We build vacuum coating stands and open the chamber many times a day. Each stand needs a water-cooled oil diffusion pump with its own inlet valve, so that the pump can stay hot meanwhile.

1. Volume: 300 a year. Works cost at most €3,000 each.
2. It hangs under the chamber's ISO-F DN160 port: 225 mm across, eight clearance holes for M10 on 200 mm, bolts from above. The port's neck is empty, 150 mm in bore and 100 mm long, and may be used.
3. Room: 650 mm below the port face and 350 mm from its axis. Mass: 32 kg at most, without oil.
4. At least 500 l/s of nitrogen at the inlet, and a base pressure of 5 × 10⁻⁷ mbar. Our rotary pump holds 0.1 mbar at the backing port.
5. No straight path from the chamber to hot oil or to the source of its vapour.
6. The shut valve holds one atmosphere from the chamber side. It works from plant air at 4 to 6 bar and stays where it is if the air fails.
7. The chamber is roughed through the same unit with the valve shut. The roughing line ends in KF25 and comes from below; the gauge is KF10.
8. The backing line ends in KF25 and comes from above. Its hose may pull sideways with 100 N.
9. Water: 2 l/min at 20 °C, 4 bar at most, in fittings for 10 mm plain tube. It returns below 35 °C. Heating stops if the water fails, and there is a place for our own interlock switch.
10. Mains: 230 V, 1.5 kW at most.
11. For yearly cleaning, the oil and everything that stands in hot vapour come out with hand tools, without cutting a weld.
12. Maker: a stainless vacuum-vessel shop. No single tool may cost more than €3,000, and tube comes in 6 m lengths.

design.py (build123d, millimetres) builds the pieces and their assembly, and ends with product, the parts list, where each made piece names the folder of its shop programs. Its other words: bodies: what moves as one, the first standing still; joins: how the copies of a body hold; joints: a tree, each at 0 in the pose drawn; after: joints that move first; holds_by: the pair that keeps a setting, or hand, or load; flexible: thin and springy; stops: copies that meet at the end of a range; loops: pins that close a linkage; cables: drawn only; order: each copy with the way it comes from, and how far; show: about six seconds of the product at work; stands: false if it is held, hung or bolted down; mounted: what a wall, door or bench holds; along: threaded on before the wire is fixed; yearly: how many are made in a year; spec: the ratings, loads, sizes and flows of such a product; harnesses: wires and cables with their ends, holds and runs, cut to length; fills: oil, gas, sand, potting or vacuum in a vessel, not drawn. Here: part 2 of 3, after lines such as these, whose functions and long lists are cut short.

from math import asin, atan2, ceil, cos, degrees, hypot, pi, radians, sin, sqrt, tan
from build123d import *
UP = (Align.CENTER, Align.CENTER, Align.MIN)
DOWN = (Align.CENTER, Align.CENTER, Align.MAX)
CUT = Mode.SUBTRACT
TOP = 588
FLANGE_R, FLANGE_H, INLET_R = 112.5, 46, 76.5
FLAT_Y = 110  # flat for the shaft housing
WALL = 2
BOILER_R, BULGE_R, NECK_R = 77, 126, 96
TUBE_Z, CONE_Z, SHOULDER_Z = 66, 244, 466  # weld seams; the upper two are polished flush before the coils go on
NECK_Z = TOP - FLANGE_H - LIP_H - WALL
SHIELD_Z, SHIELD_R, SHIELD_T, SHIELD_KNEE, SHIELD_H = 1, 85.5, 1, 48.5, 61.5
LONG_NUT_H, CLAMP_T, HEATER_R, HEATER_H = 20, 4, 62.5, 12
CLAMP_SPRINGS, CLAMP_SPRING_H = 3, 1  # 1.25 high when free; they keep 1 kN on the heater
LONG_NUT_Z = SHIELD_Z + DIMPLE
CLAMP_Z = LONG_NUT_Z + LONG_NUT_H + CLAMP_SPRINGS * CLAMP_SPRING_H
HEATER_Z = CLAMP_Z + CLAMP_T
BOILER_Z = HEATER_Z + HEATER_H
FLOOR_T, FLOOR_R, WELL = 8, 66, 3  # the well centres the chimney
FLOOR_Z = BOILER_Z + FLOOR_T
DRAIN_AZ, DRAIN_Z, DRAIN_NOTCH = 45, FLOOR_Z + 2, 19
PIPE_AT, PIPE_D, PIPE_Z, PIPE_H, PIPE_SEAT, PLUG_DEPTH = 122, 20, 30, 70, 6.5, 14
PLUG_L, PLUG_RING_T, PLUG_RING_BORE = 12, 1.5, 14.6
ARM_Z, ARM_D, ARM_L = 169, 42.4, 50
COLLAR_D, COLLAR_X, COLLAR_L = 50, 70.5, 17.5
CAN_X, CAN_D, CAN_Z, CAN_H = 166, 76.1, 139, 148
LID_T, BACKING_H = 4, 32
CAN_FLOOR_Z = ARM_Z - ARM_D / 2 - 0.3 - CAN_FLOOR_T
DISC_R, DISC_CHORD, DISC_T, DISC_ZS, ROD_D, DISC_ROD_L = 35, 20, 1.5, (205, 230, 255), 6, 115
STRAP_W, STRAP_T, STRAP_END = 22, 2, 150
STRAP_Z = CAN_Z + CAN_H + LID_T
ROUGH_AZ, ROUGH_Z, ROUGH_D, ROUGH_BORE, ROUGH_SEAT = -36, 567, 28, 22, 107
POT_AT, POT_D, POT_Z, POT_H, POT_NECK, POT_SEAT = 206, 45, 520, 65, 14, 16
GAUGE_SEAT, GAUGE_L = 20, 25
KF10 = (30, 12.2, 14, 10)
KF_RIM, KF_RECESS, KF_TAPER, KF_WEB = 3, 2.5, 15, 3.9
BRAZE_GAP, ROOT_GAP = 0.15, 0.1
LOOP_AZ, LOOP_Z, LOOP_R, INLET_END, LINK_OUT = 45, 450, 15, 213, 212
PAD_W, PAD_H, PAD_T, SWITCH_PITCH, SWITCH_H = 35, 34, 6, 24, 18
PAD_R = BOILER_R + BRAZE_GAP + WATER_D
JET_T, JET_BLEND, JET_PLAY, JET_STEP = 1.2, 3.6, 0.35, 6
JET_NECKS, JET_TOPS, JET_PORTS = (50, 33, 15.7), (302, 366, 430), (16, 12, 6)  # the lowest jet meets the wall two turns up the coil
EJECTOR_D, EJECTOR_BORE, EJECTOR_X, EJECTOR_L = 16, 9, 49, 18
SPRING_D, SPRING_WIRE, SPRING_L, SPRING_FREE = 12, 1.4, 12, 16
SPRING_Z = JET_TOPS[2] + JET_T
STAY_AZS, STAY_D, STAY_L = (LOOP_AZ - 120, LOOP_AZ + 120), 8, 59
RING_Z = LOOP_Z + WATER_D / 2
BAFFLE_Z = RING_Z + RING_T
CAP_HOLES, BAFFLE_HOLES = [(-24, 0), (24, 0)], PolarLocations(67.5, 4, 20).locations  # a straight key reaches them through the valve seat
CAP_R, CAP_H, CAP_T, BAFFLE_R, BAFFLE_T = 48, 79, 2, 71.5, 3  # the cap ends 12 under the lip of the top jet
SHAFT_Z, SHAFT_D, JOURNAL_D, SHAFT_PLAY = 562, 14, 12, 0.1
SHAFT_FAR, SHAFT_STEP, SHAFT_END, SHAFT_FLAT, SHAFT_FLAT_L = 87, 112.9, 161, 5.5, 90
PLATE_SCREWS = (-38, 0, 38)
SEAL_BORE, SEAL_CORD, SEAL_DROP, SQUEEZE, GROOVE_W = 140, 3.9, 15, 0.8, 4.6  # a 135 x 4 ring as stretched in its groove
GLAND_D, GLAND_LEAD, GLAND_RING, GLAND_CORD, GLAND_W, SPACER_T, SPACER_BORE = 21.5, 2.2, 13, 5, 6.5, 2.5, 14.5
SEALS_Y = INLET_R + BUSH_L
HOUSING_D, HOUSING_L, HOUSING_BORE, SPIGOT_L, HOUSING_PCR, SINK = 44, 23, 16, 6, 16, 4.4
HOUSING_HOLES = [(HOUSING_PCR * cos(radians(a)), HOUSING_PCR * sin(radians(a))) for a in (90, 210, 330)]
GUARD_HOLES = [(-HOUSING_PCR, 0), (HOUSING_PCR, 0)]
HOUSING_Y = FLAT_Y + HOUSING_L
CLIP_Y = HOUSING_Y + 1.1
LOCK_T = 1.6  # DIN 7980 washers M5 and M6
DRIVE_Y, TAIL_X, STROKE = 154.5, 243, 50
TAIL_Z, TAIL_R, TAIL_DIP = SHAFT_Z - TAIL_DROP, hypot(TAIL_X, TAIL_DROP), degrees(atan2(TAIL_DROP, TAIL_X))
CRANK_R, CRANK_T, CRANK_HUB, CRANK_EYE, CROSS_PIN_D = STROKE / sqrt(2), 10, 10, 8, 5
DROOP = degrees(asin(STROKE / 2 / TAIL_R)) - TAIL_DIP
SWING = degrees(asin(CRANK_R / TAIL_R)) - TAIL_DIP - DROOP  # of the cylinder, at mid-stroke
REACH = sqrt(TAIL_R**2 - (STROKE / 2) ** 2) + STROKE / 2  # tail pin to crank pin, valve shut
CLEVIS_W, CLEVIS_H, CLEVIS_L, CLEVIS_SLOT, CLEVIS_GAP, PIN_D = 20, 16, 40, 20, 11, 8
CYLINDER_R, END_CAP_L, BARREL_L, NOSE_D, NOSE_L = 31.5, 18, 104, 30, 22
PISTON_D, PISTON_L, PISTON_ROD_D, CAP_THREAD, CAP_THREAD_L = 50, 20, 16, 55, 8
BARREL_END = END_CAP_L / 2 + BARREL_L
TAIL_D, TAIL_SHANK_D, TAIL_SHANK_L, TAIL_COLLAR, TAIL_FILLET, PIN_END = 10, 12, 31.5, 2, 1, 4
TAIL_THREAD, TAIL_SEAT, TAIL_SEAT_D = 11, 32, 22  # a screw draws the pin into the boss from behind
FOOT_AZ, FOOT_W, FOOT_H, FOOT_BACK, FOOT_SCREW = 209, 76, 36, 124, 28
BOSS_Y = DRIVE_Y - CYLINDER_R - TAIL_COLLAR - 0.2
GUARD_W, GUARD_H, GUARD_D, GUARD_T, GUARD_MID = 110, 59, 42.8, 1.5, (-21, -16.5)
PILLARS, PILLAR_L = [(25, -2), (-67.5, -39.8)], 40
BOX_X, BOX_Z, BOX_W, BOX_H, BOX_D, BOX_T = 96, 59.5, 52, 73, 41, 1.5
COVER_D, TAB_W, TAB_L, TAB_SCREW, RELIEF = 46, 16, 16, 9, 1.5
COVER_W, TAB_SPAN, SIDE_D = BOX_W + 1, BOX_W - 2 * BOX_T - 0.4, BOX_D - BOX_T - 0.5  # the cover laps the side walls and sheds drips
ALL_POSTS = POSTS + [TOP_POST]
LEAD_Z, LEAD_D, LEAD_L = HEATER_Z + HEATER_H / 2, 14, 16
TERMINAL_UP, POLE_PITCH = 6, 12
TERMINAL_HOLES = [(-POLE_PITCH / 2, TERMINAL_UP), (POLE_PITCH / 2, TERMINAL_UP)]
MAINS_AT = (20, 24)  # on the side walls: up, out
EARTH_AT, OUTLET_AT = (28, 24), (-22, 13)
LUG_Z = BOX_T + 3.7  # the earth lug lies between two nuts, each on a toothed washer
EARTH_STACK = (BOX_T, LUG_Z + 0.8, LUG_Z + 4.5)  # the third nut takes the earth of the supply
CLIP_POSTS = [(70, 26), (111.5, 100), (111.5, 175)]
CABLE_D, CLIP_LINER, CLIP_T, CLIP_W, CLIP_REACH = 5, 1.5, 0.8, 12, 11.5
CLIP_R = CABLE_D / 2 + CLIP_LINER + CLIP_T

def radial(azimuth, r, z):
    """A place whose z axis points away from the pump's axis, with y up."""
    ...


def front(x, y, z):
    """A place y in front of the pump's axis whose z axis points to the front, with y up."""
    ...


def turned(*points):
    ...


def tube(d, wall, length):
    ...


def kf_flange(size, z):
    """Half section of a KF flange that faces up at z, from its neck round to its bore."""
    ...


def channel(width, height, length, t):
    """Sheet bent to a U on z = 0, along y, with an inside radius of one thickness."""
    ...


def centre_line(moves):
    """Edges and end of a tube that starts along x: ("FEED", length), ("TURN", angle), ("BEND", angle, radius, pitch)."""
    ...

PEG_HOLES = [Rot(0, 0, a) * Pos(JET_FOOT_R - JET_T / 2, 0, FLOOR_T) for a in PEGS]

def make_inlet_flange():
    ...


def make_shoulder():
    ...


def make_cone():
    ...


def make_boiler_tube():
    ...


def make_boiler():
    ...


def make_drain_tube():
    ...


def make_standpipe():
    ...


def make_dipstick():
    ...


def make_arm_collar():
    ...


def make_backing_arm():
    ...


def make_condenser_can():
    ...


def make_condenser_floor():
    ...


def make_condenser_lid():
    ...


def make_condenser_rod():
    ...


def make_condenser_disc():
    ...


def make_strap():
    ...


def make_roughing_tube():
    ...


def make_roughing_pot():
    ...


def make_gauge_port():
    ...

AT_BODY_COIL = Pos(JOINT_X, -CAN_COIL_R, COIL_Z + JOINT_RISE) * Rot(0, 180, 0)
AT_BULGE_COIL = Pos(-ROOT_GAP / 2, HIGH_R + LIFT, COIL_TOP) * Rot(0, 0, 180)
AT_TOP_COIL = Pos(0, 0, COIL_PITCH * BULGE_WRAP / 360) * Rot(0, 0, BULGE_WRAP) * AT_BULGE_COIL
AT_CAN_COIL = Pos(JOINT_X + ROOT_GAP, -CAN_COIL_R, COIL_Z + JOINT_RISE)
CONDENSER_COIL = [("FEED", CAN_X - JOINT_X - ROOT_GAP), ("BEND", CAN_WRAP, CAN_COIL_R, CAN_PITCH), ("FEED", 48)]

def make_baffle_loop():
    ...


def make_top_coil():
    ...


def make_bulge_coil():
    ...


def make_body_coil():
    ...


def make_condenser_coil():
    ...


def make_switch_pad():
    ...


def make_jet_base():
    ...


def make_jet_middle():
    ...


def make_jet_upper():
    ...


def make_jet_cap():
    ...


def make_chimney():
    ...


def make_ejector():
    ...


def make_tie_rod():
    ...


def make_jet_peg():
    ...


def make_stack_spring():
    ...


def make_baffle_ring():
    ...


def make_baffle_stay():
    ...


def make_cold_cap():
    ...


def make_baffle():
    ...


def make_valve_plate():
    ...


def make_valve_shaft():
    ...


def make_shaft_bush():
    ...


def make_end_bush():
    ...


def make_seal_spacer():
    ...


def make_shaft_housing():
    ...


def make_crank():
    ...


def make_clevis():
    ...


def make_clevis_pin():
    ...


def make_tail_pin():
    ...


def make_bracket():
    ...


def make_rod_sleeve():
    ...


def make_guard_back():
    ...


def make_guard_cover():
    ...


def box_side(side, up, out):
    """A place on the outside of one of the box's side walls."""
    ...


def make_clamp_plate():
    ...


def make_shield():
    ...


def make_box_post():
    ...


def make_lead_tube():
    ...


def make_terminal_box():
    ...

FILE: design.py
def make_box_cover():
    t = BOX_T
    with BuildPart() as cover:
        add(channel(BOX_H, COVER_D, COVER_W, t), rotation=(0, 0, 90))
        with GridLocations(TAB_SPAN, 0, 2, 1):
            Box(6 * t, TAB_W + 2 * RELIEF, t, align=UP, mode=CUT)
        add(channel(TAB_SPAN, TAB_L, TAB_W, t))
        with Locations(radial(0, 0, TAB_SCREW)):
            Hole(2.1)
    return cover.part


# ---- Bought parts

def hexagon(flats, height, bore=0):
    with BuildPart() as body:
        with BuildSketch():
            RegularPolygon(flats / 2, 6, major_radius=False)
            if bore:
                Circle(bore / 2, mode=CUT)
        extrude(amount=height)
    return body.part


def cap_screw(d, length):  # ISO 4762
    head, key = {3: (5.5, 2.5), 4: (7, 3), 5: (8.5, 4), 6: (10, 5)}[d]
    with BuildPart() as screw:
        Cylinder(head / 2, d, align=UP)
        chamfer(screw.edges().sort_by(Axis.Z)[-1], d / 10)
        Cylinder(d / 2, length, align=DOWN)
        with Locations((0, 0, d / 2)):
            add(hexagon(key, d), mode=CUT)
    return screw.part


def button_screw(d, length, vent=0):  # ISO 7380
    with BuildPart() as screw:
        Cylinder(0.95 * d, 0.55 * d, align=UP)
        fillet(screw.edges().sort_by(Axis.Z)[-1], 0.47 * d)
        Cylinder(d / 2, length, align=DOWN)
        with Locations((0, 0, 0.2 * d)):
            add(hexagon({3: 2, 4: 2.5, 5: 3, 8: 5}[d], d), mode=CUT)
        if vent:
            Hole(vent / 2)
    return screw.part


def o_ring(bore, cord):
    with BuildPart() as ring:
        Torus((bore + cord) / 2, cord / 2)
    return ring.part


def clip(groove, outside, t, mouth):
    with BuildPart() as ring:
        add(tube(outside, (outside - groove) / 2, t))
        with Locations((outside / 2, 0)):
            Box(outside, mouth, t, align=UP, mode=CUT)
    return ring.part


def clinch_nut():  # M3
    return turned((1.5, -0.9), (2.1, -0.9), (2.1, 0), (3.15, 0), (3.15, 1.5), (1.5, 1.5))


def make_plug():  # DIN 908, M12 x 1.5
    with BuildPart() as plug:
        add(turned((0, -PLUG_L), (6, -PLUG_L), (6, 0), (8.5, 0), (8.5, 2.5), (8, 3), (0, 3)))
        with Locations((0, 0, -4)):
            add(hexagon(6, 7), mode=CUT)
    return plug.part


def make_plug_ring_lip():
    r, t = PLUG_RING_BORE / 2, PLUG_RING_T
    return turned((6.35, 0.45), (6.6, -0.22), (6.8, -0.22), (r, 0), (r, t), (6.8, t + 0.22), (6.6, t + 0.22), (6.35, t - 0.45))


def make_clamp_spring():  # DIN 2093 A 16, as fitted
    h = CLAMP_SPRING_H / 2
    return turned((4.1, -h), (8, h - 0.9), (8, h), (4.1, 0.9 - h))


CLIP_EYE = Pos(-CLIP_REACH, 0, CLIP_R) * Rot(-90, 0, 0)


def make_cable_clip():
    with BuildPart() as band:  # the origin lies under the screw
        with Locations((-CLIP_REACH, 0)):
            Box(CLIP_REACH + CLIP_W / 2, CLIP_W, 2 * CLIP_T, align=(Align.MIN, Align.CENTER, Align.MIN))
        fillet(band.edges().filter_by(Axis.Z).group_by(Axis.X)[-1], 5)
        Hole(2.2)
        with Locations(CLIP_EYE):
            Cylinder(CLIP_R, CLIP_W)
            Hole(CLIP_R - CLIP_T)
    return band.part


AIR_PORT = radial(270, CYLINDER_R - 1.5, 0)


def end_cap():
    with BuildPart() as cap:
        Cylinder(CYLINDER_R, END_CAP_L)
        fillet(cap.edges().sort_by(Axis.Z)[-1], 2)
        Cylinder(CAP_THREAD / 2, END_CAP_L / 2 + CAP_THREAD_L, align=DOWN)
        with Locations(AIR_PORT):  # G1/8
            Cylinder(9.5, 3, align=UP, mode=CUT)
            Cylinder(9.73 / 2, 12, align=DOWN, mode=CUT)
        with Locations((0, -20.5)):
            Cylinder(2, END_CAP_L, align=DOWN, mode=CUT)
    return cap.part


def make_cylinder_tail():
    with BuildPart() as cap:
        add(end_cap(), rotation=(0, 180, 0))
        with Locations(Plane.YZ):
            Hole(TAIL_D / 2)
        with Locations(radial(0, CYLINDER_R, 0)):  # clears the tail pin's fillet
            CounterSinkHole(TAIL_D / 2, TAIL_D / 2 + TAIL_FILLET, TAIL_D, 90)
    return cap.part


def make_cylinder_head():
    with BuildPart() as cap:
        add(end_cap())
        Cylinder(NOSE_D / 2, END_CAP_L / 2 + NOSE_L, align=UP)
        chamfer(cap.edges().sort_by(Axis.Z)[-1], 1)
        Hole(PISTON_ROD_D / 2 + 0.03)
    return cap.part


def make_cylinder_barrel():
    with BuildPart() as barrel:
        Cylinder(CYLINDER_R, BARREL_L, align=DOWN)
        CounterBoreHole(PISTON_D / 2 - 2, PISTON_D / 2 + 0.03, CAP_THREAD_L + STROKE + PISTON_L)
        with Locations((0, 0, 0), (0, 0, -BARREL_L)):
            Hole(CAP_THREAD / 2, CAP_THREAD_L)
    return barrel.part


PISTON_AT = BARREL_END - CAP_THREAD_L
ROD_TIP, ROD_THREAD = REACH - CLEVIS_L + 14 - PISTON_AT, 22


def make_cylinder_rod():
    with BuildPart() as rod:
        Cylinder(PISTON_D / 2, PISTON_L, align=DOWN)
        Cylinder(PISTON_ROD_D / 2, ROD_TIP - ROD_THREAD, align=UP)
        Cylinder(5, ROD_TIP, align=UP)
    return rod.part


def make_air_fitting():
    with BuildPart() as fitting:
        add(turned((2, -6), (9.73 / 2, -6), (9.73 / 2, 0), (6, 0), (6, 18), (3, 18), (3, 6), (2, 6)))
        add(hexagon(14, 4, 8))
        with Locations((0, 0, 7)):
            add(hexagon(15, 9.5, 8))
    return fitting.part


def make_kf_blank():
    rim = kf_flange(KF10, 0)[:-1]
    return turned((0, rim[0][1]), *rim, (0, -KF_RECESS))


def make_kf_ring():
    with BuildPart() as ring:
        Cylinder(6, 8)
        Cylinder(7.5, KF_WEB)
        Hole(5)
    return ring.part


CLAMP_BOLT, CLAMP_HINGE = Pos(0, -24) * Rot(0, 90, 0), Pos(0, 20)


def make_kf_clamp_half():
    flank = [(r, KF_WEB / 2 + KF_RIM + (KF10[0] / 2 - r) * tan(radians(KF_TAPER))) for r in (10, 17)]
    with BuildPart() as half:
        with BuildSketch():
            Circle(19.5)
            with Locations((0, -20)):
                RectangleRounded(16, 20, 3)
        extrude(amount=7.5, both=True)
        fillet(half.edges().filter_by(Plane.XY), 1.5)
        Hole(11)
        add(turned(*flank, *[(r, -z) for r, z in flank[::-1]]), mode=CUT)
        split(bisect_by=Plane.YZ.offset(0.5))
        with Locations(CLAMP_HINGE):
            Cylinder(3, 7.5, align=DOWN, mode=CUT)
            Cylinder(2.8, 7.5, align=UP)
            Hole(1.25)
        with Locations(CLAMP_BOLT):
            Hole(2.7)
    return half.part


def make_kf_clamp_bolt():
    return turned((0, -10), (4, -10), (4, -8), (2.5, -8), (2.5, 24), (0, 24))


def make_kf_clamp_nut():
    return turned((2.5, 8), (5, 8), (5, 18), (7.5, 20), (7.5, 32), (2.5, 32))


def make_heater():
    return tube(2 * HEATER_R, HEATER_R - 5, HEATER_H)


def make_terminal_block():
    with BuildPart() as block:
        Box(3 * POLE_PITCH, 18, 15, align=UP)
        with GridLocations(POLE_PITCH, 0, 2, 1):
            Hole(1.7)
        with Locations((0, 0, 15)):
            with GridLocations(POLE_PITCH, 10, 3, 2):
                Hole(2.5, 4)  # wells of the clamping screws
        with Locations(front(0, 9, 7), front(0, -9, 7)):
            with GridLocations(POLE_PITCH, 0, 3, 1):
                Cylinder(1.75, 12, mode=CUT)
    return block.part


def cable_gland(d, flats, height, cable):
    with BuildPart() as gland:
        add(turned((cable / 2, -6), (d / 2, -6), (d / 2, 12), (0.48 * flats, 12), (0.48 * flats, height), (cable / 2, height)))
        fillet(gland.edges().group_by(Axis.Z)[-1].sort_by(SortBy.RADIUS)[-1], 3)
        add(hexagon(flats, 5, cable))
        with Locations((0, 0, 7)):
            add(hexagon(flats, height - 13, cable))
    return gland.part


def make_thermal_switch():
    with BuildPart() as switch:
        with BuildSketch():
            SlotCenterToCenter(SWITCH_PITCH, 8)
            Circle(10)
            with GridLocations(SWITCH_PITCH, 0, 2, 1):
                Circle(1.7, mode=CUT)
        extrude(amount=0.8)
        Cylinder(8, SWITCH_H, align=UP)
        Cylinder(2, SWITCH_H + 3, align=UP)  # reset button
    return switch.part


# ---- Places

FLIP = Rot(180, 0, 0)
AT_LOOP = Rot(0, 0, LOOP_AZ)
AT_PIPE = Rot(0, 0, DRAIN_AZ) * Pos(PIPE_AT, 0, PIPE_Z)
PIPE_ENDS = [AT_PIPE * FLIP, AT_PIPE * Pos(0, 0, PIPE_H)]
AT_POT = Rot(0, 0, ROUGH_AZ) * Pos(POT_AT, 0)
AT_GAUGE = AT_POT * radial(90, GAUGE_SEAT, ROUGH_Z)
AT_KF = AT_GAUGE * Pos(0, 0, GAUGE_L + KF_WEB / 2) * Rot(0, 0, -90)  # the clamp's hinge points sideways, its nut down
AT_PADS = [radial(azimuth, PAD_R, z) for azimuth, z in ((105, 230), (180, 210))]  # the second takes an interlock switch of the user's
AT_SWITCH = AT_PADS[0] * Pos(0, 0, PAD_T)
AT_DRIVE = front(-TAIL_X, DRIVE_Y, TAIL_Z) * Rot(0, 0, -DROOP)
AT_TAIL_SEAT = front(-TAIL_X, BOSS_Y - TAIL_SEAT, TAIL_Z) * FLIP
AT_FOOT = [radial(FOOT_AZ, FOOT_BACK, TAIL_Z) * Pos(x, 0) for x in (-FOOT_SCREW, FOOT_SCREW)]
AT_CYLINDER = AT_DRIVE * Rot(0, 90, 0)
AT_CLEVIS = AT_DRIVE * Pos(REACH, 0)
AT_CRANK = front(0, DRIVE_Y, SHAFT_Z) * Rot(0, 0, -45 - DROOP)
AT_GUARD = front(0, HOUSING_Y, SHAFT_Z)
AT_BOX = radial(0, BOX_X, BOX_Z)
AT_POLES = AT_BOX * Pos(0, TERMINAL_UP, BOX_T + 7)
AT_EARTH = AT_BOX * box_side(1, *EARTH_AT) * FLIP
AT_OUTLET = AT_BOX * box_side(1, *OUTLET_AT)
AT_MAINS = AT_BOX * box_side(-1, *MAINS_AT)
AT_TABS = [AT_BOX * box_side(side, 0, BOX_D - TAB_SCREW) for side in (-1, 1)]
AT_CLIPS = [radial(azimuth, BOX_X, z) * Rot(0, 0, turn) for (azimuth, z), turn in zip(CLIP_POSTS, (-90, 0, 0))]
GUARD_FACE = PILLAR_L + 2 * GUARD_T

if __name__ == "__main__":
    assembly = Compound(children=[
        Pos(0, 0, TOP) * make_inlet_flange(),  # Inlet flange-1
        Pos(0, 0, NECK_Z) * FLIP * make_shoulder(),  # Shoulder-1
        Pos(0, 0, CONE_Z) * make_cone(),  # Cone-1
        Pos(0, 0, TUBE_Z) * make_boiler_tube(),  # Boiler tube-1
        Pos(0, 0, BOILER_Z) * make_boiler(),  # Boiler-1
        radial(DRAIN_AZ, PIPE_AT - PIPE_SEAT, DRAIN_Z) * FLIP * make_drain_tube(),  # Drain tube-1
        AT_PIPE * make_standpipe(),  # Standpipe-1
        *[end * tube(18, 9 - PLUG_RING_BORE / 2, PLUG_RING_T) for end in PIPE_ENDS],  # Plug ring
        *[end * make_plug_ring_lip() for end in PIPE_ENDS],  # Plug ring lip
        *[end * Pos(0, 0, PLUG_RING_T) * make_plug() for end in PIPE_ENDS],  # Oil plug
        PIPE_ENDS[1] * Pos(0, 0, PLUG_RING_T - PLUG_L) * FLIP * make_dipstick(),  # Dipstick-1
        radial(0, COLLAR_X, ARM_Z) * make_arm_collar(),  # Arm collar-1
        radial(0, COLLAR_X + COLLAR_L, ARM_Z) * make_backing_arm(),  # Backing arm-1
        Pos(CAN_X, 0, CAN_Z) * make_condenser_can(),  # Condenser can-1
        Pos(CAN_X, 0, CAN_FLOOR_Z) * make_condenser_floor(),  # Condenser floor-1
        Pos(CAN_X, 0, CAN_FLOOR_Z) * make_condenser_rod(),  # Condenser rod-1
        *[Pos(CAN_X, 0, z) * Rot(0, 0, 180 * i) * make_condenser_disc() for i, z in enumerate(DISC_ZS)],  # Condenser disc
        Pos(CAN_X, 0, CAN_Z + CAN_H) * make_condenser_lid(),  # Condenser lid-1
        Pos(STRAP_END, 0, STRAP_Z) * make_strap(),  # Strap-1
        radial(ROUGH_AZ, ROUGH_SEAT, ROUGH_Z) * make_roughing_tube(),  # Roughing tube-1
        AT_POT * Pos(0, 0, POT_Z + POT_H) * FLIP * make_roughing_pot(),  # Roughing pot-1
        AT_GAUGE * make_gauge_port(),  # Gauge port-1
        AT_KF * make_kf_ring(),  # Centring ring-1
        AT_KF * o_ring(15, 5),  # Centring ring seal-1
        AT_KF * Pos(0, 0, KF_WEB / 2) * FLIP * make_kf_blank(),  # KF blank-1
        *[AT_KF * Rot(0, a, 0) * make_kf_clamp_half() for a in (0, 180)],  # KF clamp half
        AT_KF * CLAMP_HINGE * Cylinder(1.25, 15),  # KF clamp pin-1
        AT_KF * CLAMP_BOLT * make_kf_clamp_bolt(),  # KF clamp bolt-1
        AT_KF * CLAMP_BOLT * make_kf_clamp_nut(),  # KF clamp nut-1
        AT_LOOP * Pos(INLET_END, LOOP_R, LOOP_Z) * Rot(0, 0, 180) * make_baffle_loop(),  # Baffle loop-1
        AT_TOP_COIL * make_top_coil(),  # Top coil-1
        AT_BULGE_COIL * make_bulge_coil(),  # Bulge coil-1
        AT_BODY_COIL * make_body_coil(),  # Body coil-1
        AT_CAN_COIL * make_condenser_coil(),  # Condenser coil-1
        *[place * make_switch_pad() for place in AT_PADS],  # Switch pad
        AT_SWITCH * make_thermal_switch(),  # Thermal switch-1
        *[AT_SWITCH * Pos(s * SWITCH_PITCH / 2, 0, 0.8) * button_screw(3, 5) for s in (-1, 1)],  # Switch screw
        Pos(0, 0, FLOOR_Z - WELL) * make_tie_rod(),  # Tie rod-1
        *[Pos(0, 0, BOILER_Z) * hole * make_jet_peg() for hole in PEG_HOLES],  # Jet peg
        Pos(0, 0, JET_TOPS[0] - JET_T) * FLIP * make_jet_base(),  # Jet base-1
        Pos(0, 0, JET_TOPS[1] - JET_T) * FLIP * make_jet_middle(),  # Jet middle-1
        Pos(0, 0, JET_TOPS[2] - JET_T) * FLIP * make_jet_upper(),  # Jet upper-1
        Pos(0, 0, JET_TOPS[2]) * FLIP * make_jet_cap(),  # Jet cap-1
        Pos(0, 0, FLOOR_Z - WELL) * make_chimney(),  # Chimney-1
        radial(0, EJECTOR_X, ARM_Z) * make_ejector(),  # Ejector-1
        Pos(0, 0, SPRING_Z) * make_stack_spring(),  # Stack spring-1
        Pos(0, 0, SPRING_Z + SPRING_L) * tube(12, 2.8, 1.6),  # Stack washer-1
        Pos(0, 0, SPRING_Z + SPRING_L + 1.6) * hexagon(10, 5.2, 6),  # Stack nut-1
        *[radial(a, BULGE_R - WALL - ROOT_GAP, RING_Z - STAY_D / 2) * make_baffle_stay() for a in STAY_AZS],  # Baffle stay
        AT_LOOP * Pos(0, 0, RING_Z) * make_baffle_ring(),  # Baffle ring-1
        AT_LOOP * Pos(0, 0, BAFFLE_Z - CAP_T) * FLIP * make_cold_cap(),  # Cold cap-1
        AT_LOOP * Pos(0, 0, BAFFLE_Z) * make_baffle(),  # Baffle-1
        *[AT_LOOP * Pos(*p, BAFFLE_Z - CAP_T) * FLIP * button_screw(4, 12) for p in CAP_HOLES],  # Cap screw
        *[AT_LOOP * Pos(*p, BAFFLE_Z + BAFFLE_T) * hexagon(7, 15, 4) for p in CAP_HOLES],  # Baffle nut
        *[AT_LOOP * Pos(0, 0, BAFFLE_Z + BAFFLE_T) * hole * cap_screw(4, 10) for hole in BAFFLE_HOLES],  # Baffle screw
        Pos(0, 0, SHAFT_Z) * make_valve_plate(),  # Valve plate-1
        Pos(0, 0, SHAFT_Z - SEAL_DROP) * o_ring(SEAL_BORE, SEAL_CORD),  # Plate seal-1
        front(0, 0, SHAFT_Z) * make_valve_shaft(),  # Valve shaft-1
        *[Pos(0, y, SHAFT_Z + SHAFT_FLAT) * clip(5.1, 8.8, LOCK_T, 0.5) for y in PLATE_SCREWS],  # Plate washer
        *[Pos(0, y, SHAFT_Z + SHAFT_FLAT + LOCK_T) * button_screw(5, 20, vent=1) for y in PLATE_SCREWS],  # Plate screw
        front(0, INLET_R, SHAFT_Z) * make_shaft_bush(),  # Shaft bush-1
        front(0, -SEALS_Y, SHAFT_Z) * make_end_bush(),  # End bush-1
        *[front(0, SEALS_Y + GLAND_W / 2 + y, SHAFT_Z) * o_ring(GLAND_RING, GLAND_CORD) for y in (0, GLAND_W + SPACER_T)],  # Shaft seal
        front(0, SEALS_Y + GLAND_W, SHAFT_Z) * make_seal_spacer(),  # Seal spacer-1
        front(0, FLAT_Y, SHAFT_Z) * make_shaft_housing(),  # Shaft housing-1
        AT_GUARD * FLIP * tube(HOUSING_BORE, 2, 20),  # Housing bush-1
        *[AT_GUARD * Pos(*p, -SINK) * cap_screw(4, 25) for p in HOUSING_HOLES],  # Housing screw
        AT_GUARD * tube(18, 3, 1),  # Thrust washer-1
        front(0, CLIP_Y, SHAFT_Z) * clip(11.5, 16, 1, 3.3),  # Shaft circlip-1
        AT_CRANK * make_crank(),  # Crank-1
        AT_CRANK * front(0, -CRANK_HUB, 0) * clip(3, CROSS_PIN_D, 2 * CRANK_HUB, 0.4),  # Crank pin-1
        AT_CLEVIS * make_clevis(),  # Clevis-1
        AT_CLEVIS * Pos(0, 0, CLEVIS_W / 2) * FLIP * make_clevis_pin(),  # Clevis pin-1
        AT_CLEVIS * Pos(0, 0, -CLEVIS_W / 2 - 0.1) * FLIP * Rot(0, 0, -90) * clip(6, 12, 0.7, 5.3),  # Clevis clip-1
        AT_CYLINDER * Pos(0, 0, REACH - CLEVIS_L - 5) * hexagon(16, 5, 10),  # Rod nut-1
        AT_CYLINDER * make_cylinder_tail(),  # Cylinder tail-1
        AT_CYLINDER * Pos(0, 0, BARREL_END) * make_cylinder_barrel(),  # Cylinder barrel-1
        AT_CYLINDER * Pos(0, 0, BARREL_L + END_CAP_L) * make_cylinder_head(),  # Cylinder head-1
        AT_CYLINDER * Pos(0, 0, BARREL_L + 1.5 * END_CAP_L) * make_rod_sleeve(),  # Rod sleeve-1
        AT_CYLINDER * Pos(0, 0, PISTON_AT) * make_cylinder_rod(),  # Cylinder rod-1
        *[AT_CYLINDER * Pos(0, 0, z) * AIR_PORT * make_air_fitting() for z in (0, BARREL_L + END_CAP_L)],  # Air fitting
        Pos(0, 0, TAIL_Z) * make_bracket(),  # Bracket-1
        *[place * clip(6.1, 9.9, LOCK_T, 0.5) for place in (*AT_FOOT, AT_TAIL_SEAT * Pos(0, 0, 1.6))],  # Lock washer
        *[place * Pos(0, 0, LOCK_T) * cap_screw(6, 25) for place in AT_FOOT],  # Bracket screw
        AT_TAIL_SEAT * tube(18, 5.8, 1.6),  # Tail washer-1
        AT_TAIL_SEAT * Pos(0, 0, 1.6 + LOCK_T) * cap_screw(6, 12),  # Tail screw-1
        front(-TAIL_X, BOSS_Y, TAIL_Z) * make_tail_pin(),  # Tail pin-1
        front(-TAIL_X, DRIVE_Y + CYLINDER_R + 0.2, TAIL_Z) * clip(8, 16, 1, 6.5),  # Tail clip-1
        AT_GUARD * make_guard_back(),  # Guard back-1
        *[AT_GUARD * Pos(*p, GUARD_T) * button_screw(4, 8) for p in GUARD_HOLES],  # Guard screw
        *[AT_GUARD * Pos(*p, GUARD_T) * hexagon(5.5, PILLAR_L, 3) for p in PILLARS],  # Guard pillar
        *[AT_GUARD * Pos(*p) * FLIP * button_screw(3, 6) for p in PILLARS],  # Pillar screw
        *[AT_GUARD * Pos(*p, GUARD_FACE) * button_screw(3, 6) for p in PILLARS],  # Pillar screw
        AT_GUARD * Pos(*GUARD_MID, GUARD_FACE) * FLIP * make_guard_cover(),  # Guard cover-1
        Pos(0, 0, BOILER_Z) * turned((0, 0), (4.5, 0), (4.5, -1), (4, -1), (4, -25), (0, -25)),  # Heater stud-1
        Pos(0, 0, HEATER_Z) * make_heater(),  # Heater-1
        Pos(0, 0, CLAMP_Z) * make_clamp_plate(),  # Clamp plate-1
        *[Pos(0, 0, CLAMP_Z - (i + 0.5) * CLAMP_SPRING_H) * Rot(180 * i, 0, 0) * make_clamp_spring() for i in range(CLAMP_SPRINGS)],  # Disc spring
        Pos(0, 0, LONG_NUT_Z) * hexagon(13, LONG_NUT_H, 8),  # Clamp nut-1
        Pos(0, 0, SHIELD_Z) * make_shield(),  # Shield-1
        Pos(0, 0, LONG_NUT_Z - SHIELD_T) * FLIP * button_screw(8, 10),  # Shield screw-1
        *[place * make_box_post() for place in [AT_BOX * Pos(*p) for p in ALL_POSTS] + AT_CLIPS],  # Box post
        *[place * make_cable_clip() for place in AT_CLIPS],  # Cable clip
        *[place * CLIP_EYE * Pos(0, 0, -CLIP_W / 2) * tube(CABLE_D + 2 * CLIP_LINER, CLIP_LINER, CLIP_W) for place in AT_CLIPS],  # Cable clip liner
        *[place * Pos(0, 0, 2 * CLIP_T) * button_screw(4, 6) for place in AT_CLIPS],  # Clip screw
        radial(0, BOX_X + 2 * BOX_T - LEAD_L, LEAD_Z) * make_lead_tube(),  # Lead tube-1
        AT_BOX * make_terminal_box(),  # Terminal box-1
        *[AT_BOX * Pos(*p, BOX_T) * button_screw(4, 6) for p in ALL_POSTS],  # Post screw
        *[AT_BOX * Pos(*p) * FLIP * clinch_nut() for p in TERMINAL_HOLES],  # Clinch nut
        *[tab * FLIP * Pos(0, 0, (BOX_W - TAB_SPAN) / 2 + BOX_T) * clinch_nut() for tab in AT_TABS],  # Clinch nut
        AT_BOX * Pos(0, TERMINAL_UP, BOX_T) * make_terminal_block(),  # Terminal block-1
        *[AT_BOX * Pos(*p, BOX_T + 15) * cap_screw(3, 20) for p in TERMINAL_HOLES],  # Block screw
        AT_EARTH * turned((0, 0), (2, 0), (2, 18), (0, 18)),  # Earth stud-1
        *[AT_EARTH * Pos(0, 0, z) * tube(8, 1.85, 0.5) for z in EARTH_STACK],  # Earth washer
        *[AT_EARTH * Pos(0, 0, z + 0.5) * hexagon(7, 3.2, 4) for z in EARTH_STACK],  # Earth nut
        AT_MAINS * cable_gland(16, 18, 21, 9),  # Mains gland-1
        AT_MAINS * FLIP * Pos(0, 0, BOX_T) * hexagon(19, 2.8, 16),  # Gland nut-1
        AT_OUTLET * cable_gland(12, 14, 19, 5),  # Switch gland-1
        AT_OUTLET * FLIP * Pos(0, 0, BOX_T) * hexagon(15, 2.8, 12),  # Switch gland nut-1
        AT_BOX * Pos(0, 0, BOX_D) * FLIP * make_box_cover(),  # Box cover-1
        *[tab * button_screw(3, 6) for tab in AT_TABS],  # Cover screw
    ])


def at(place, x=0, y=0, z=0):
    return list((place * Pos(x, y, z)).position)


def way(place, x=0, y=0, z=1):
    return list((place * Pos(x, y, z)).position - place.position)


def copies(name, count):
    return [f"{name}-{i + 1}" for i in range(count)]


def put(names, direction, travel):
    return {"put": [names] if isinstance(names, str) else names, "from": direction, "travel": travel}


def group(name, first, *steps):
    return {"group": name, "steps": [{"put": [first] if isinstance(first, str) else first}, *steps]}


def made(material, finish, *names):
    return {name: {"folder": name.lower().replace(" ", "_"), "material": material, "finish": finish} for name in names}


def bought(what, material, finish, grams, *threads):
    listed = [{"male": male, "d": d, "pitch": pitch, "from": [0, 0, start], "to": [0, 0, end]} for male, d, pitch, start, end in threads]
    return {"bought": what, "material": material, "finish": finish, "grams": grams, "threads": listed}


def end_cap_threads(side):
    return [{"male": True, "d": CAP_THREAD, "pitch": 1.5, "from": [0, 0, side * END_CAP_L / 2], "to": [0, 0, side * (END_CAP_L / 2 + CAP_THREAD_L)]},
            {"male": False, "d": 9.73, "pitch": 0.907, "from": at(AIR_PORT), "to": at(AIR_PORT, z=-10)}]


ABOVE, BELOW, RIGHT, LEFT, BEHIND, BEFORE = [0, 0, 1], [0, 0, -1], [1, 0, 0], [-1, 0, 0], [0, 1, 0], [0, -1, 0]
A2 = "stainless steel 304"
CYLINDER = "round air cylinder 50 x 50, double acting, tail pivot, 1178 N at 6 bar"
CYLINDER_BODY = ["Cylinder tail-1", "Cylinder barrel-1", "Cylinder head-1"]
KF_CLAMP = "KF clamp KF10/16, stainless, hinged, thumb nut"
GLAND = "brass cable gland M16 x 1.5, cable 5 to 9 mm, IP68"
BONDED_SEAL = "bonded seal M12, 12.7 x 18 x 1.5, stainless and FKM"
P_CLIP = "P-clip 5 mm, band 12 wide, silicone-lined stainless, M4"
VOLTS, WATTS = 230, 1350
AMPS = round(WATTS / VOLTS, 1)
WATER_OUT = at(AT_CAN_COIL * centre_line(CONDENSER_COIL)[1], -3)
GAS_IN, GAS_OUT = [30, 0, TOP - 3], [CAN_X, 0, CAN_Z + CAN_H + BACKING_H - 1]

product = {
    "name": "Oil diffusion pump with baffle and air-driven inlet valve",
    "yearly": 300,
    "pieces": {
        **made("stainless steel 304L", "stainless", "Inlet flange", "Shoulder", "Cone", "Boiler tube", "Boiler", "Drain tube", "Standpipe",
               "Arm collar", "Backing arm", "Condenser can", "Condenser floor", "Condenser rod", "Condenser disc", "Condenser lid", "Strap",
               "Roughing tube", "Roughing pot", "Gauge port", "Baffle loop", "Top coil", "Bulge coil", "Body coil", "Condenser coil",
               "Baffle stay", "Tie rod", "Jet peg", "Dipstick", "Valve plate"),
        **made(A2, "stainless", "Stack spring", "Seal spacer", "Shaft housing", "Clamp plate", "Shield", "Box post", "Lead tube",
               "Terminal box", "Box cover"),
        **made("stainless steel 17-4PH", "stainless", "Valve shaft", "Clevis pin", "Tail pin"),  # bar as sold aged, H1025
        **made("aluminium 3003-H14", "aluminium", "Jet base", "Jet middle", "Jet upper", "Jet cap"),
        **made("aluminium 6061-T6", "aluminium", "Chimney", "Ejector", "Rod sleeve"),
        **made("copper", "copper", "Switch pad", "Baffle ring"),
        **made("copper", "nickel", "Cold cap", "Baffle"),
        **made("phosphor bronze", "bronze", "Shaft bush", "End bush"),
        **made("structural steel S355", "zinc steel", "Crank", "Clevis"),
        **made("aluminium A356", "aluminium", "Bracket"),
        **made("steel DC01", "#505254 paint", "Guard back", "Guard cover"),
        **{name: {"bought": size, "material": A2, "finish": "stainless"} for name, size in {
            "Switch screw": "ISO7380 M3x5", "Stack washer": "ISO7089 M6", "Tail screw": "ISO4762 M6x12", "Clip screw": "ISO7380 M4x6",
            "Cap screw": "ISO7380 M4x12", "Baffle screw": "ISO4762 M4x10", "Housing screw": "ISO4762 M4x25", "Clevis clip": "DIN6799 6",
            "Rod nut": "ISO4035 M10", "Bracket screw": "ISO4762 M6x25", "Tail clip": "DIN6799 8", "Guard screw": "ISO7380 M4x8",
            "Pillar screw": "ISO7380 M3x6", "Shield screw": "ISO7380 M8x10", "Post screw": "ISO7380 M4x6",
            "Block screw": "ISO4762 M3x20", "Earth nut": "ISO4032 M4", "Cover screw": "ISO7380 M3x6"}.items()},
        **{name: {"bought": size, "material": "stainless steel 17-4PH", "finish": "stainless"}  # hard enough to clinch into 304
           for name, size in {"Clinch nut": "CLINCH M3", "Earth stud": "STUD M4x18"}.items()},
        "Plate seal": bought("O-ring 135 x 4, FKM 60, stretched in its groove, wiped with pump fluid", "rubber FKM", "black rubber", 10),
        "Shaft seal": {"bought": f"ORING {GLAND_RING}x{GLAND_CORD}", "material": "rubber FKM"},  # vacuum grease fills the room between the two
        "Plate screw": bought("vented button head socket screw M5 x 20, A2", A2, "stainless", 3.8, (True, 5, 0.8, 0, -20)),
        "Plate washer": bought("spring lock washer DIN 7980 M5, A2", A2, "stainless", 0.5),
        "Lock washer": bought("spring lock washer DIN 7980 M6, A2", A2, "stainless", 0.6),
        "Tail washer": bought("large washer ISO 7093 M6, 18 x 1.6, A2", A2, "stainless", 2.8),
        "Stack nut": bought("hexagon nut M6, A4, silver-plated for vacuum", "stainless steel 316", "silver", 2.4, (False, 6, 1, 0, 5.2)),
        "Baffle nut": bought("coupling nut M4 x 15, A2", A2, "stainless", 3.6, (False, 4, 0.7, 0, 15)),  # the baffle is lifted by these
        "Plug ring": bought(BONDED_SEAL, A2, "stainless", 1),
        "Plug ring lip": bought(BONDED_SEAL, "rubber FKM", "black rubber", 0.1),
        "Cable clip": bought(P_CLIP, A2, "stainless", 4.2),
        "Cable clip liner": bought(P_CLIP, "silicone", "black rubber", 0.5),
        "Oil plug": bought("screw plug DIN908 M12x1.5, stainless, hexagon socket 6", A2, "stainless", 13, (True, 12, 1.5, 0, -12)),
        "Centring ring": bought("carrier of a KF10 centring ring, stainless, without its seal", A2, "stainless", 4.1),
        "Centring ring seal": {"bought": "ORING 15x5", "material": "rubber FKM"},  # sold on its carrier
        "KF blank": bought("blanking cap for KF10, 30 x 5, stainless", A2, "stainless", 21),
        "KF clamp half": bought(KF_CLAMP, A2, "stainless", 32),
        "KF clamp pin": bought(KF_CLAMP, A2, "stainless", 0.6),
        "KF clamp bolt": bought(KF_CLAMP, A2, "stainless", 6, (True, 5, 0.8, 0, 24)),
        "KF clamp nut": bought(KF_CLAMP, "steel", "blackened steel", 20, (False, 5, 0.8, 8, 32)),
        "Thermal switch": bought("potted bimetal thermostat with sheathed leads, 70 C, opens when hot, hand reset, 250 V 10 A", "phenolic", "black plastic", 10),
        "Housing bush": bought("sintered bronze bush 12 x 16 x 20", "sintered bronze", "bronze", 12),
        "Thrust washer": bought("shim ring 12 x 18 x 1, steel, DIN 988", "steel", "steel", 1.1),
        "Shaft circlip": bought("shaft circlip DIN 471 12 x 1, groove 11.5 x 1.1", "spring steel", "blackened steel", 0.5) | {"flexible": True},
        "Crank pin": bought("slotted spring pin ISO 8752 5 x 20, martensitic stainless, 17.5 kN", "stainless steel 420", "stainless", 1.9),
        "Earth washer": bought("toothed lock washer DIN 6798 A 4.3 x 8 x 0.5, A2", A2, "stainless", 0.1),
        "Cylinder tail": bought(CYLINDER, "aluminium", "black paint", 150) | {"threads": end_cap_threads(1)},
        "Cylinder barrel": bought(CYLINDER, "aluminium", "aluminium", 340, (False, CAP_THREAD, 1.5, 0, -CAP_THREAD_L),
                                  (False, CAP_THREAD, 1.5, -BARREL_L, CAP_THREAD_L - BARREL_L)),
        "Cylinder head": bought(CYLINDER, "aluminium", "black paint", 190) | {"threads": end_cap_threads(-1)},
        "Cylinder rod": bought(CYLINDER, "steel", "chrome", 270, (True, 10, 1.5, ROD_TIP - ROD_THREAD, ROD_TIP)),
        "Air fitting": bought("compression fitting G1/8, 6 mm tube, straight", "brass", "nickel", 20, (True, 9.73, 0.907, 0, -6)),
        "Guard pillar": bought("hexagon pillar M3 x 40, bored through, tapped at both ends, brass", "brass", "brass", 8,
                               (False, 3, 0.5, 0, 8), (False, 3, 0.5, PILLAR_L, PILLAR_L - 8)),
        "Heater stud": bought("weld stud M8 x 25, ISO 13918 PT, stainless A2", A2, "stainless", 10, (True, 8, 1.25, -1, -25)),
        "Heater": bought("heating plate 230 V 1350 W, 125 x 12, with over-temperature cut-out and leads", A2, "stainless", 760),
        "Disc spring": bought("disc spring DIN 2093 A, 16 x 8.2 x 0.9, 1010 N, alloy 718", "nickel alloy 718", "stainless", 1.1),
        "Clamp nut": bought("coupling nut M8 x 20, A2", A2, "stainless", 16, (False, 8, 1.25, 0, LONG_NUT_H)),
        "Terminal block": bought("ceramic terminal block, 3 poles, 4 mm2, 450 V, 24 A", "steatite", "white ceramic", 28),
        "Mains gland": bought(GLAND, "brass", "nickel", 26, (True, 16, 1.5, 0, -6)),
        "Gland nut": bought("gland locknut M16 x 1.5, brass", "brass", "nickel", 2, (False, 16, 1.5, 0, 2.8)),
        "Switch gland": bought("brass cable gland M12 x 1.5, cable 3 to 6.5 mm, closed on its cable", "brass", "nickel", 15, (True, 12, 1.5, 0, -6)),
        "Switch gland nut": bought("gland locknut M12 x 1.5, brass", "brass", "nickel", 1.5, (False, 12, 1.5, 0, 2.8)),
    },
    "bodies": {
        "frame": ["Inlet flange-1"],
        "valve": ["Valve shaft-1", "Valve plate-1", "Plate seal-1", *copies("Plate screw", 3), *copies("Plate washer", 3),
                  "Shaft circlip-1", "Crank-1", "Crank pin-1"],
        "cylinder": [*CYLINDER_BODY, *copies("Air fitting", 2), "Rod sleeve-1"],
        "rod": ["Cylinder rod-1", "Rod nut-1", "Clevis-1", "Clevis pin-1", "Clevis clip-1"],
    },
    "joins": [
        *[[f"{a}-1", f"{b}-1", "weld"] for a, b in [  # TIG; heater stud and tie rod by stud welding
            ("Inlet flange", "Shoulder"), ("Shoulder", "Cone"), ("Cone", "Boiler tube"), ("Boiler tube", "Boiler"), ("Tie rod", "Boiler"),
            ("Heater stud", "Boiler"), ("Drain tube", "Boiler"), ("Drain tube", "Standpipe"), ("Arm collar", "Boiler tube"),
            ("Backing arm", "Arm collar"), ("Backing arm", "Condenser can"), ("Condenser floor", "Condenser can"),
            ("Condenser rod", "Condenser floor"), ("Condenser lid", "Condenser can"), ("Strap", "Condenser lid"), ("Strap", "Cone"),
            ("Roughing tube", "Inlet flange"), ("Roughing tube", "Roughing pot"), ("Gauge port", "Roughing pot"), ("Baffle loop", "Cone"),
            ("Baffle loop", "Top coil"), ("Top coil", "Bulge coil"), ("Bulge coil", "Body coil"), ("Body coil", "Condenser coil"),
            ("Ejector", "Jet base"), ("Lead tube", "Shield")]],
        *[[disc, "Condenser rod-1", "weld"] for disc in copies("Condenser disc", 3)],
        *[[post, "Shield-1", "weld"] for post in ("Box post-1", "Box post-2", "Box post-4")],
        *[[post, "Boiler tube-1", "weld"] for post in ("Box post-3", "Box post-5", "Box post-6")],
        *[[stay, other, how] for stay in copies("Baffle stay", 2) for other, how in (("Cone-1", "weld"), ("Baffle ring-1", "solder"))],
        ["Dipstick-1", "Oil plug-2", "weld"],
        *[[peg, "Boiler-1", "press"] for peg in copies("Jet peg", 3)],
        *[[a, b, "solder"] for a, b in [  # torch-brazed after the welds near them, with silver free of zinc and cadmium
            ("Body coil-1", "Cone-1"), ("Body coil-1", "Boiler tube-1"), ("Bulge coil-1", "Cone-1"), ("Top coil-1", "Cone-1"),
            ("Top coil-1", "Shoulder-1"), ("Condenser coil-1", "Condenser can-1"), ("Baffle ring-1", "Baffle loop-1"),
            ("Switch pad-1", "Body coil-1"), ("Switch pad-2", "Body coil-1")]],
        *[[a, b, "press"] for a, b in [
            ("Shaft bush-1", "Inlet flange-1"), ("End bush-1", "Inlet flange-1"), ("Housing bush-1", "Shaft housing-1"),
            ("Rod sleeve-1", "Cylinder head-1"),
            ("Crank pin-1", "Crank-1"), ("Crank pin-1", "Valve shaft-1"), ("Earth stud-1", "Terminal box-1"),
            ("Clinch nut-1", "Terminal box-1"), ("Clinch nut-2", "Terminal box-1"), ("Clinch nut-3", "Box cover-1"), ("Clinch nut-4", "Box cover-1")]],
        *[[f"{a}-1", f"{b}-1", "rests"] for a, b in [  # the spring also presses all but the chimney down with 28 N
            ("Jet base", "Boiler"), ("Chimney", "Boiler"), ("Jet middle", "Jet base"), ("Jet upper", "Jet middle"), ("Jet cap", "Jet upper")]],

        ["Shaft circlip-1", "Valve shaft-1", "snap"],
        *[[half, other, how] for half in copies("KF clamp half", 2)
          for other, how in (("Gauge port-1", "clamp"), ("KF blank-1", "clamp"), ("KF clamp pin-1", "press"))],
    ],
    "joints": [
        {"name": "valve", "type": "hinge", "on": "frame", "moves": "valve", "at": [0, 0, SHAFT_Z], "axis": BEHIND, "range": [0, 90]},
        {"name": "swing", "type": "hinge", "on": "frame", "moves": "cylinder", "at": at(AT_DRIVE), "axis": BEHIND, "range": [0, SWING]},
        # air pressure holds both ends of the stroke; without air the plate seal holds it shut, shaft and piston seals open
        {"name": "stroke", "type": "slide", "on": "cylinder", "moves": "rod", "at": at(AT_CYLINDER, z=BARREL_END),
         "axis": way(AT_CYLINDER, z=-1), "range": [0, STROKE], "holds_by": ["Plate seal-1", "Inlet flange-1"]},
    ],
    "loops": [{"between": ["rod", "valve"], "at": at(AT_CLEVIS), "axis": BEHIND}],
    "stops": [{"joint": "stroke", "at": 0, "between": ["Cylinder rod-1", "Cylinder head-1"]},
              {"joint": "stroke", "at": STROKE, "between": ["Cylinder rod-1", "Cylinder barrel-1"]}],
    "order": [
        {"put": ["Boiler tube-1"]},
        put("Cone-1", ABOVE, 20),
        {"put": ["Baffle loop-1"], "path": [way(AT_LOOP, -110, 0, 0), [0, 0, 40]]},  # welded and leak-tested in the bare, open cone
        put(copies("Baffle stay", 2), ABOVE, 40),
        put("Baffle ring-1", ABOVE, 30),
        put("Shoulder-1", ABOVE, 40),
        put("Bulge coil-1", BELOW, 420),
        put("Body coil-1", BELOW, 420),
        put("Top coil-1", ABOVE, 140),
        put("Arm collar-1", RIGHT, 80),  # welded from inside, through the open boiler tube
        group("boiler", "Boiler-1", put(copies("Jet peg", 3), ABOVE, 30), put("Tie rod-1", ABOVE, 30), put("Heater stud-1", BELOW, 20),
              put("Drain tube-1", way(AT_PIPE, 1, 0, 0), 20), put("Standpipe-1", way(AT_PIPE, 1, 0, 0), 20)),
        put("@boiler", BELOW, 420),
        group("inlet", "Roughing pot-1", put("Gauge port-1", way(AT_GAUGE), 20), put("Roughing tube-1", way(AT_POT, -1, 0, 0), 20),
              put("Inlet flange-1", way(AT_POT, -1, 0, 0), 20)),
        put("@inlet", ABOVE, 30),
        put("Box post-3", RIGHT, 20),
        put(["Box post-5", "Box post-6"], way(AT_CLIPS[1]), 60),
        group("condenser", "Condenser floor-1", put("Condenser rod-1", ABOVE, 20), *[put(disc, ABOVE, 70) for disc in copies("Condenser disc", 3)],
              put("Condenser can-1", ABOVE, 140), put("Condenser lid-1", ABOVE, 20), put("Backing arm-1", LEFT, 20),
              put("Condenser coil-1", ABOVE, 140), put("Strap-1", LEFT, 40)),
        put("@condenser", RIGHT, 80),
        *[put(pad, way(place), 60) for pad, place in zip(copies("Switch pad", 2), AT_PADS)],
        {"put": ["End bush-1"], "path": [[0, -30, 0], [0, 0, 50]]},
        put("Shaft bush-1", BEFORE, 50),
        group("jet base", "Jet base-1", put("Ejector-1", RIGHT, 30)),
        put("@jet base", ABOVE, 550),
        put("Jet middle-1", ABOVE, 400),
        put("Chimney-1", ABOVE, 550),
        put("Jet upper-1", ABOVE, 320),
        put("Jet cap-1", ABOVE, 220),
        *[put(name, ABOVE, 170) for name in ("Stack spring-1", "Stack washer-1", "Stack nut-1")],
        group("baffle", "Baffle-1", put("Cold cap-1", BELOW, 20), put(copies("Cap screw", 2), BELOW, 100), put(copies("Baffle nut", 2), ABOVE, 20)),
        put("@baffle", ABOVE, 230),
        put(copies("Baffle screw", 4), ABOVE, 150),
        group("plate", "Valve plate-1", put("Plate seal-1", BELOW, 20)),
        put("@plate", ABOVE, 60),
        put("Valve shaft-1", BEFORE, 220),
        put(copies("Plate washer", 3), ABOVE, 50),
        put(copies("Plate screw", 3), ABOVE, 50),
        *[put(name, BEFORE, 90) for name in ("Shaft seal-1", "Seal spacer-1", "Shaft seal-2")],
        group("housing", "Shaft housing-1", put("Housing bush-1", BEFORE, 30)),
        put("@housing", BEFORE, 70),
        put(copies("Housing screw", 3), BEFORE, 60),
        put("Thrust washer-1", BEFORE, 40),
        put("Shaft circlip-1", BEFORE, 40),
        group("guard", "Guard back-1", put(copies("Guard pillar", 2), BEFORE, 20), put(copies("Pillar screw", 2), BEHIND, 20)),
        put("@guard", BEFORE, 50),
        put(copies("Guard screw", 2), BEFORE, 60),
        group("bracket", "Bracket-1", put("Tail pin-1", BEFORE, 40),
              *[put(name, BEHIND, 20) for name in ("Tail washer-1", "Lock washer-3", "Tail screw-1")]),
        put("@bracket", way(AT_FOOT[0]), 30),
        *[put(copies(name, 2), way(AT_FOOT[0]), 25) for name in ("Lock washer", "Bracket screw")],
        group("cylinder", [*CYLINDER_BODY, "Cylinder rod-1"], put(copies("Air fitting", 2), way(AT_CYLINDER * AIR_PORT), 20),
              put("Rod sleeve-1", way(AT_CYLINDER), 110),
              put("Rod nut-1", way(AT_CYLINDER), 30), put("Clevis-1", way(AT_CYLINDER), 30), put("Crank-1", ABOVE, 30),
              put("Clevis pin-1", BEFORE, 40), put("Clevis clip-1", way(AT_CLEVIS, 0, -1, 0), 30)),
        put("@cylinder", BEFORE, 90),
        put("Tail clip-1", LEFT, 20),
        put("Crank pin-1", way(AT_CRANK, 0, 1, 0), 40),
        put("Guard cover-1", BEFORE, 60),
        put(["Pillar screw-3", "Pillar screw-4"], BEFORE, 20),
        *[put(name, BELOW, 50) for name in ("Heater-1", "Clamp plate-1", *copies("Disc spring", CLAMP_SPRINGS), "Clamp nut-1")],
        group("shield", "Shield-1", put("Lead tube-1", RIGHT, 20), put(copies("Box post", 2), RIGHT, 20), put("Box post-4", way(AT_CLIPS[0]), 20)),
        put("@shield", BELOW, 70),
        put("Shield screw-1", BELOW, 20),
        group("box", "Terminal box-1", put(copies("Clinch nut", 2), LEFT, 10), put("Earth stud-1", BEHIND, 20),
              put("Earth washer-1", BEFORE, 20), put("Earth nut-1", BEFORE, 20),
              put("Mains gland-1", BEFORE, 20), put("Gland nut-1", BEHIND, 10),
              put("Terminal block-1", RIGHT, 50), put(copies("Block screw", 2), RIGHT, 50)),
        put("@box", RIGHT, 30),
        put(copies("Post screw", 3), RIGHT, 50),
        put("Switch gland-1", BEHIND, 10),
        put("Switch gland nut-1", BEFORE, 10),
        put("Thermal switch-1", way(AT_SWITCH), 30),
        put(copies("Switch screw", 2), way(AT_SWITCH), 30),
        *[put([f"{name}-{i + 1}" for name in names], way(place), 60) for i, place in enumerate(AT_CLIPS)
          for names in (("Cable clip", "Cable clip liner"), ("Clip screw",))],
        put("Earth washer-2", BEFORE, 15),  # the earth lug goes on before this washer
        *[put(name, BEFORE, 15) for name in ("Earth nut-2", "Earth washer-3", "Earth nut-3")],
        group("box cover", "Box cover-1", put("Clinch nut-3", BEHIND, 10), put("Clinch nut-4", BEFORE, 10)),
        put("@box cover", RIGHT, 60),
        put("Cover screw-1", BEFORE, 20),
        put("Cover screw-2", BEHIND, 20),
        # the oil is poured in before the upper plug
        *[put([f"Plug ring-{i + 1}", f"Plug ring lip-{i + 1}"], way(end), 20) for i, end in enumerate(PIPE_ENDS)],
        put("Oil plug-1", BELOW, 20),
        group("filler plug", "Oil plug-2", put("Dipstick-1", BELOW, 20)),
        put("@filler plug", ABOVE, 50),
        group("centring ring", "Centring ring-1", put("Centring ring seal-1", way(AT_KF), 20)),
        put("@centring ring", way(AT_KF), 20),
        put("KF blank-1", way(AT_KF), 20),
        put("KF clamp half-1", way(AT_KF, 1, 0, 0), 30),  # the clamp comes assembled and swings shut on its hinge
        put("KF clamp half-2", way(AT_KF, -1, 0, 0), 30),
        put("KF clamp pin-1", way(AT_KF), 20),
        put("KF clamp bolt-1", way(AT_KF, -1, 0, 0), 40),
        put("KF clamp nut-1", way(AT_KF, 1, 0, 0), 20),
    ],
    "show": [{"move": {"stroke": STROKE}, "seconds": 2.5}, {"move": {"stroke": STROKE}, "seconds": 1}, {"move": {"stroke": 0}, "seconds": 2.5}],
    "harnesses": [{  # the installer's fused cord comes to the outer poles and the stud; live goes through the thermal switch
        "name": "Heater leads", "after": "Earth nut-2",
        "ends": {
            "heater": {"on": "Heater-1", "by": "lead", "at": [HEATER_R, 0, LEAD_Z], "out": RIGHT, "row": BEFORE, "pitch": 2.5},
            "live": {"on": "Terminal block-1", "by": "ferrule", "at": at(AT_POLES, 0, 9), "out": ABOVE},
            "neutral": {"on": "Terminal block-1", "by": "ferrule", "at": at(AT_POLES, -POLE_PITCH, -9), "out": BELOW},
            "earth": {"on": "Earth stud-1", "by": "ring M4", "at": at(AT_EARTH, z=LUG_Z), "out": BELOW, "row": BEFORE},
        },
        "holds": {"fork": {"at": at(AT_BOX, 0, LEAD_Z - BOX_Z, 16), "along": RIGHT}},
        "runs": [["heater", 50, "fork"], ["fork", 24, "neutral"], ["fork", 52, "earth"],
                 ["fork", 72, at(AT_POLES, 0, 0, 20), at(AT_POLES, 0, 20, 10), "live"]],
        "wires": [  # the heater's own leads are nickel in glass braid, good for 450 C
            ["L1", "live.1", "heater.1", "1 mm2 PTFE black", AMPS], ["N", "neutral.1", "heater.2", "1 mm2 PTFE blue", AMPS],
            ["PE", "earth.1", "heater.3", "1 mm2 PTFE green-yellow"]],
    }, {
        "name": "Switch leads", "after": "Earth nut-2",
        "ends": {
            "switch": {"on": "Thermal switch-1", "by": "lead", "at": at(AT_SWITCH, 0, -8, SWITCH_H - 4), "out": BELOW,
                       "row": way(AT_SWITCH, 1, 0, 0), "pitch": 2.5},
            "block": {"on": "Terminal block-1", "by": "ferrule", "at": at(AT_POLES, POLE_PITCH / 2, -9), "out": BELOW,
                      "row": BEFORE, "pitch": POLE_PITCH},
            "strip": {"by": "strip", "at": at(AT_OUTLET, z=-11), "along": BEHIND},
        },
        "holds": {"gland": {"by": "Switch gland-1", "at": at(AT_OUTLET, z=15), "along": BEHIND},
                  **{f"clip{i}": {"by": f"Cable clip liner-{i}", "at": at(place * CLIP_EYE), "along": way(place * CLIP_EYE)}
                     for i, place in enumerate(AT_CLIPS, 1)}},
        "runs": [["block", 21, "strip"], ["strip", 26, "gland", 100, at(radial(DRAIN_AZ, 103, 37.5)), "clip1", 100, "clip2", 78, "clip3", 49, "switch"]],
        "wires": [["L", "block.1", "strip.1", "1 mm2 PTFE brown", AMPS], ["L1", "strip.2", "block.2", "1 mm2 PTFE black", AMPS]],
        "cables": [{"kind": "2x1 PTFE cable", "d": 5.2, "from": "strip", "to": "switch",
                    "cores": [["L", "1", "1", "brown", AMPS], ["L1", "2", "2", "black", AMPS]]}],
    }],
    "fills": [{"in": "Boiler-1", "of": "silicone oil", "litres": 0.25}],
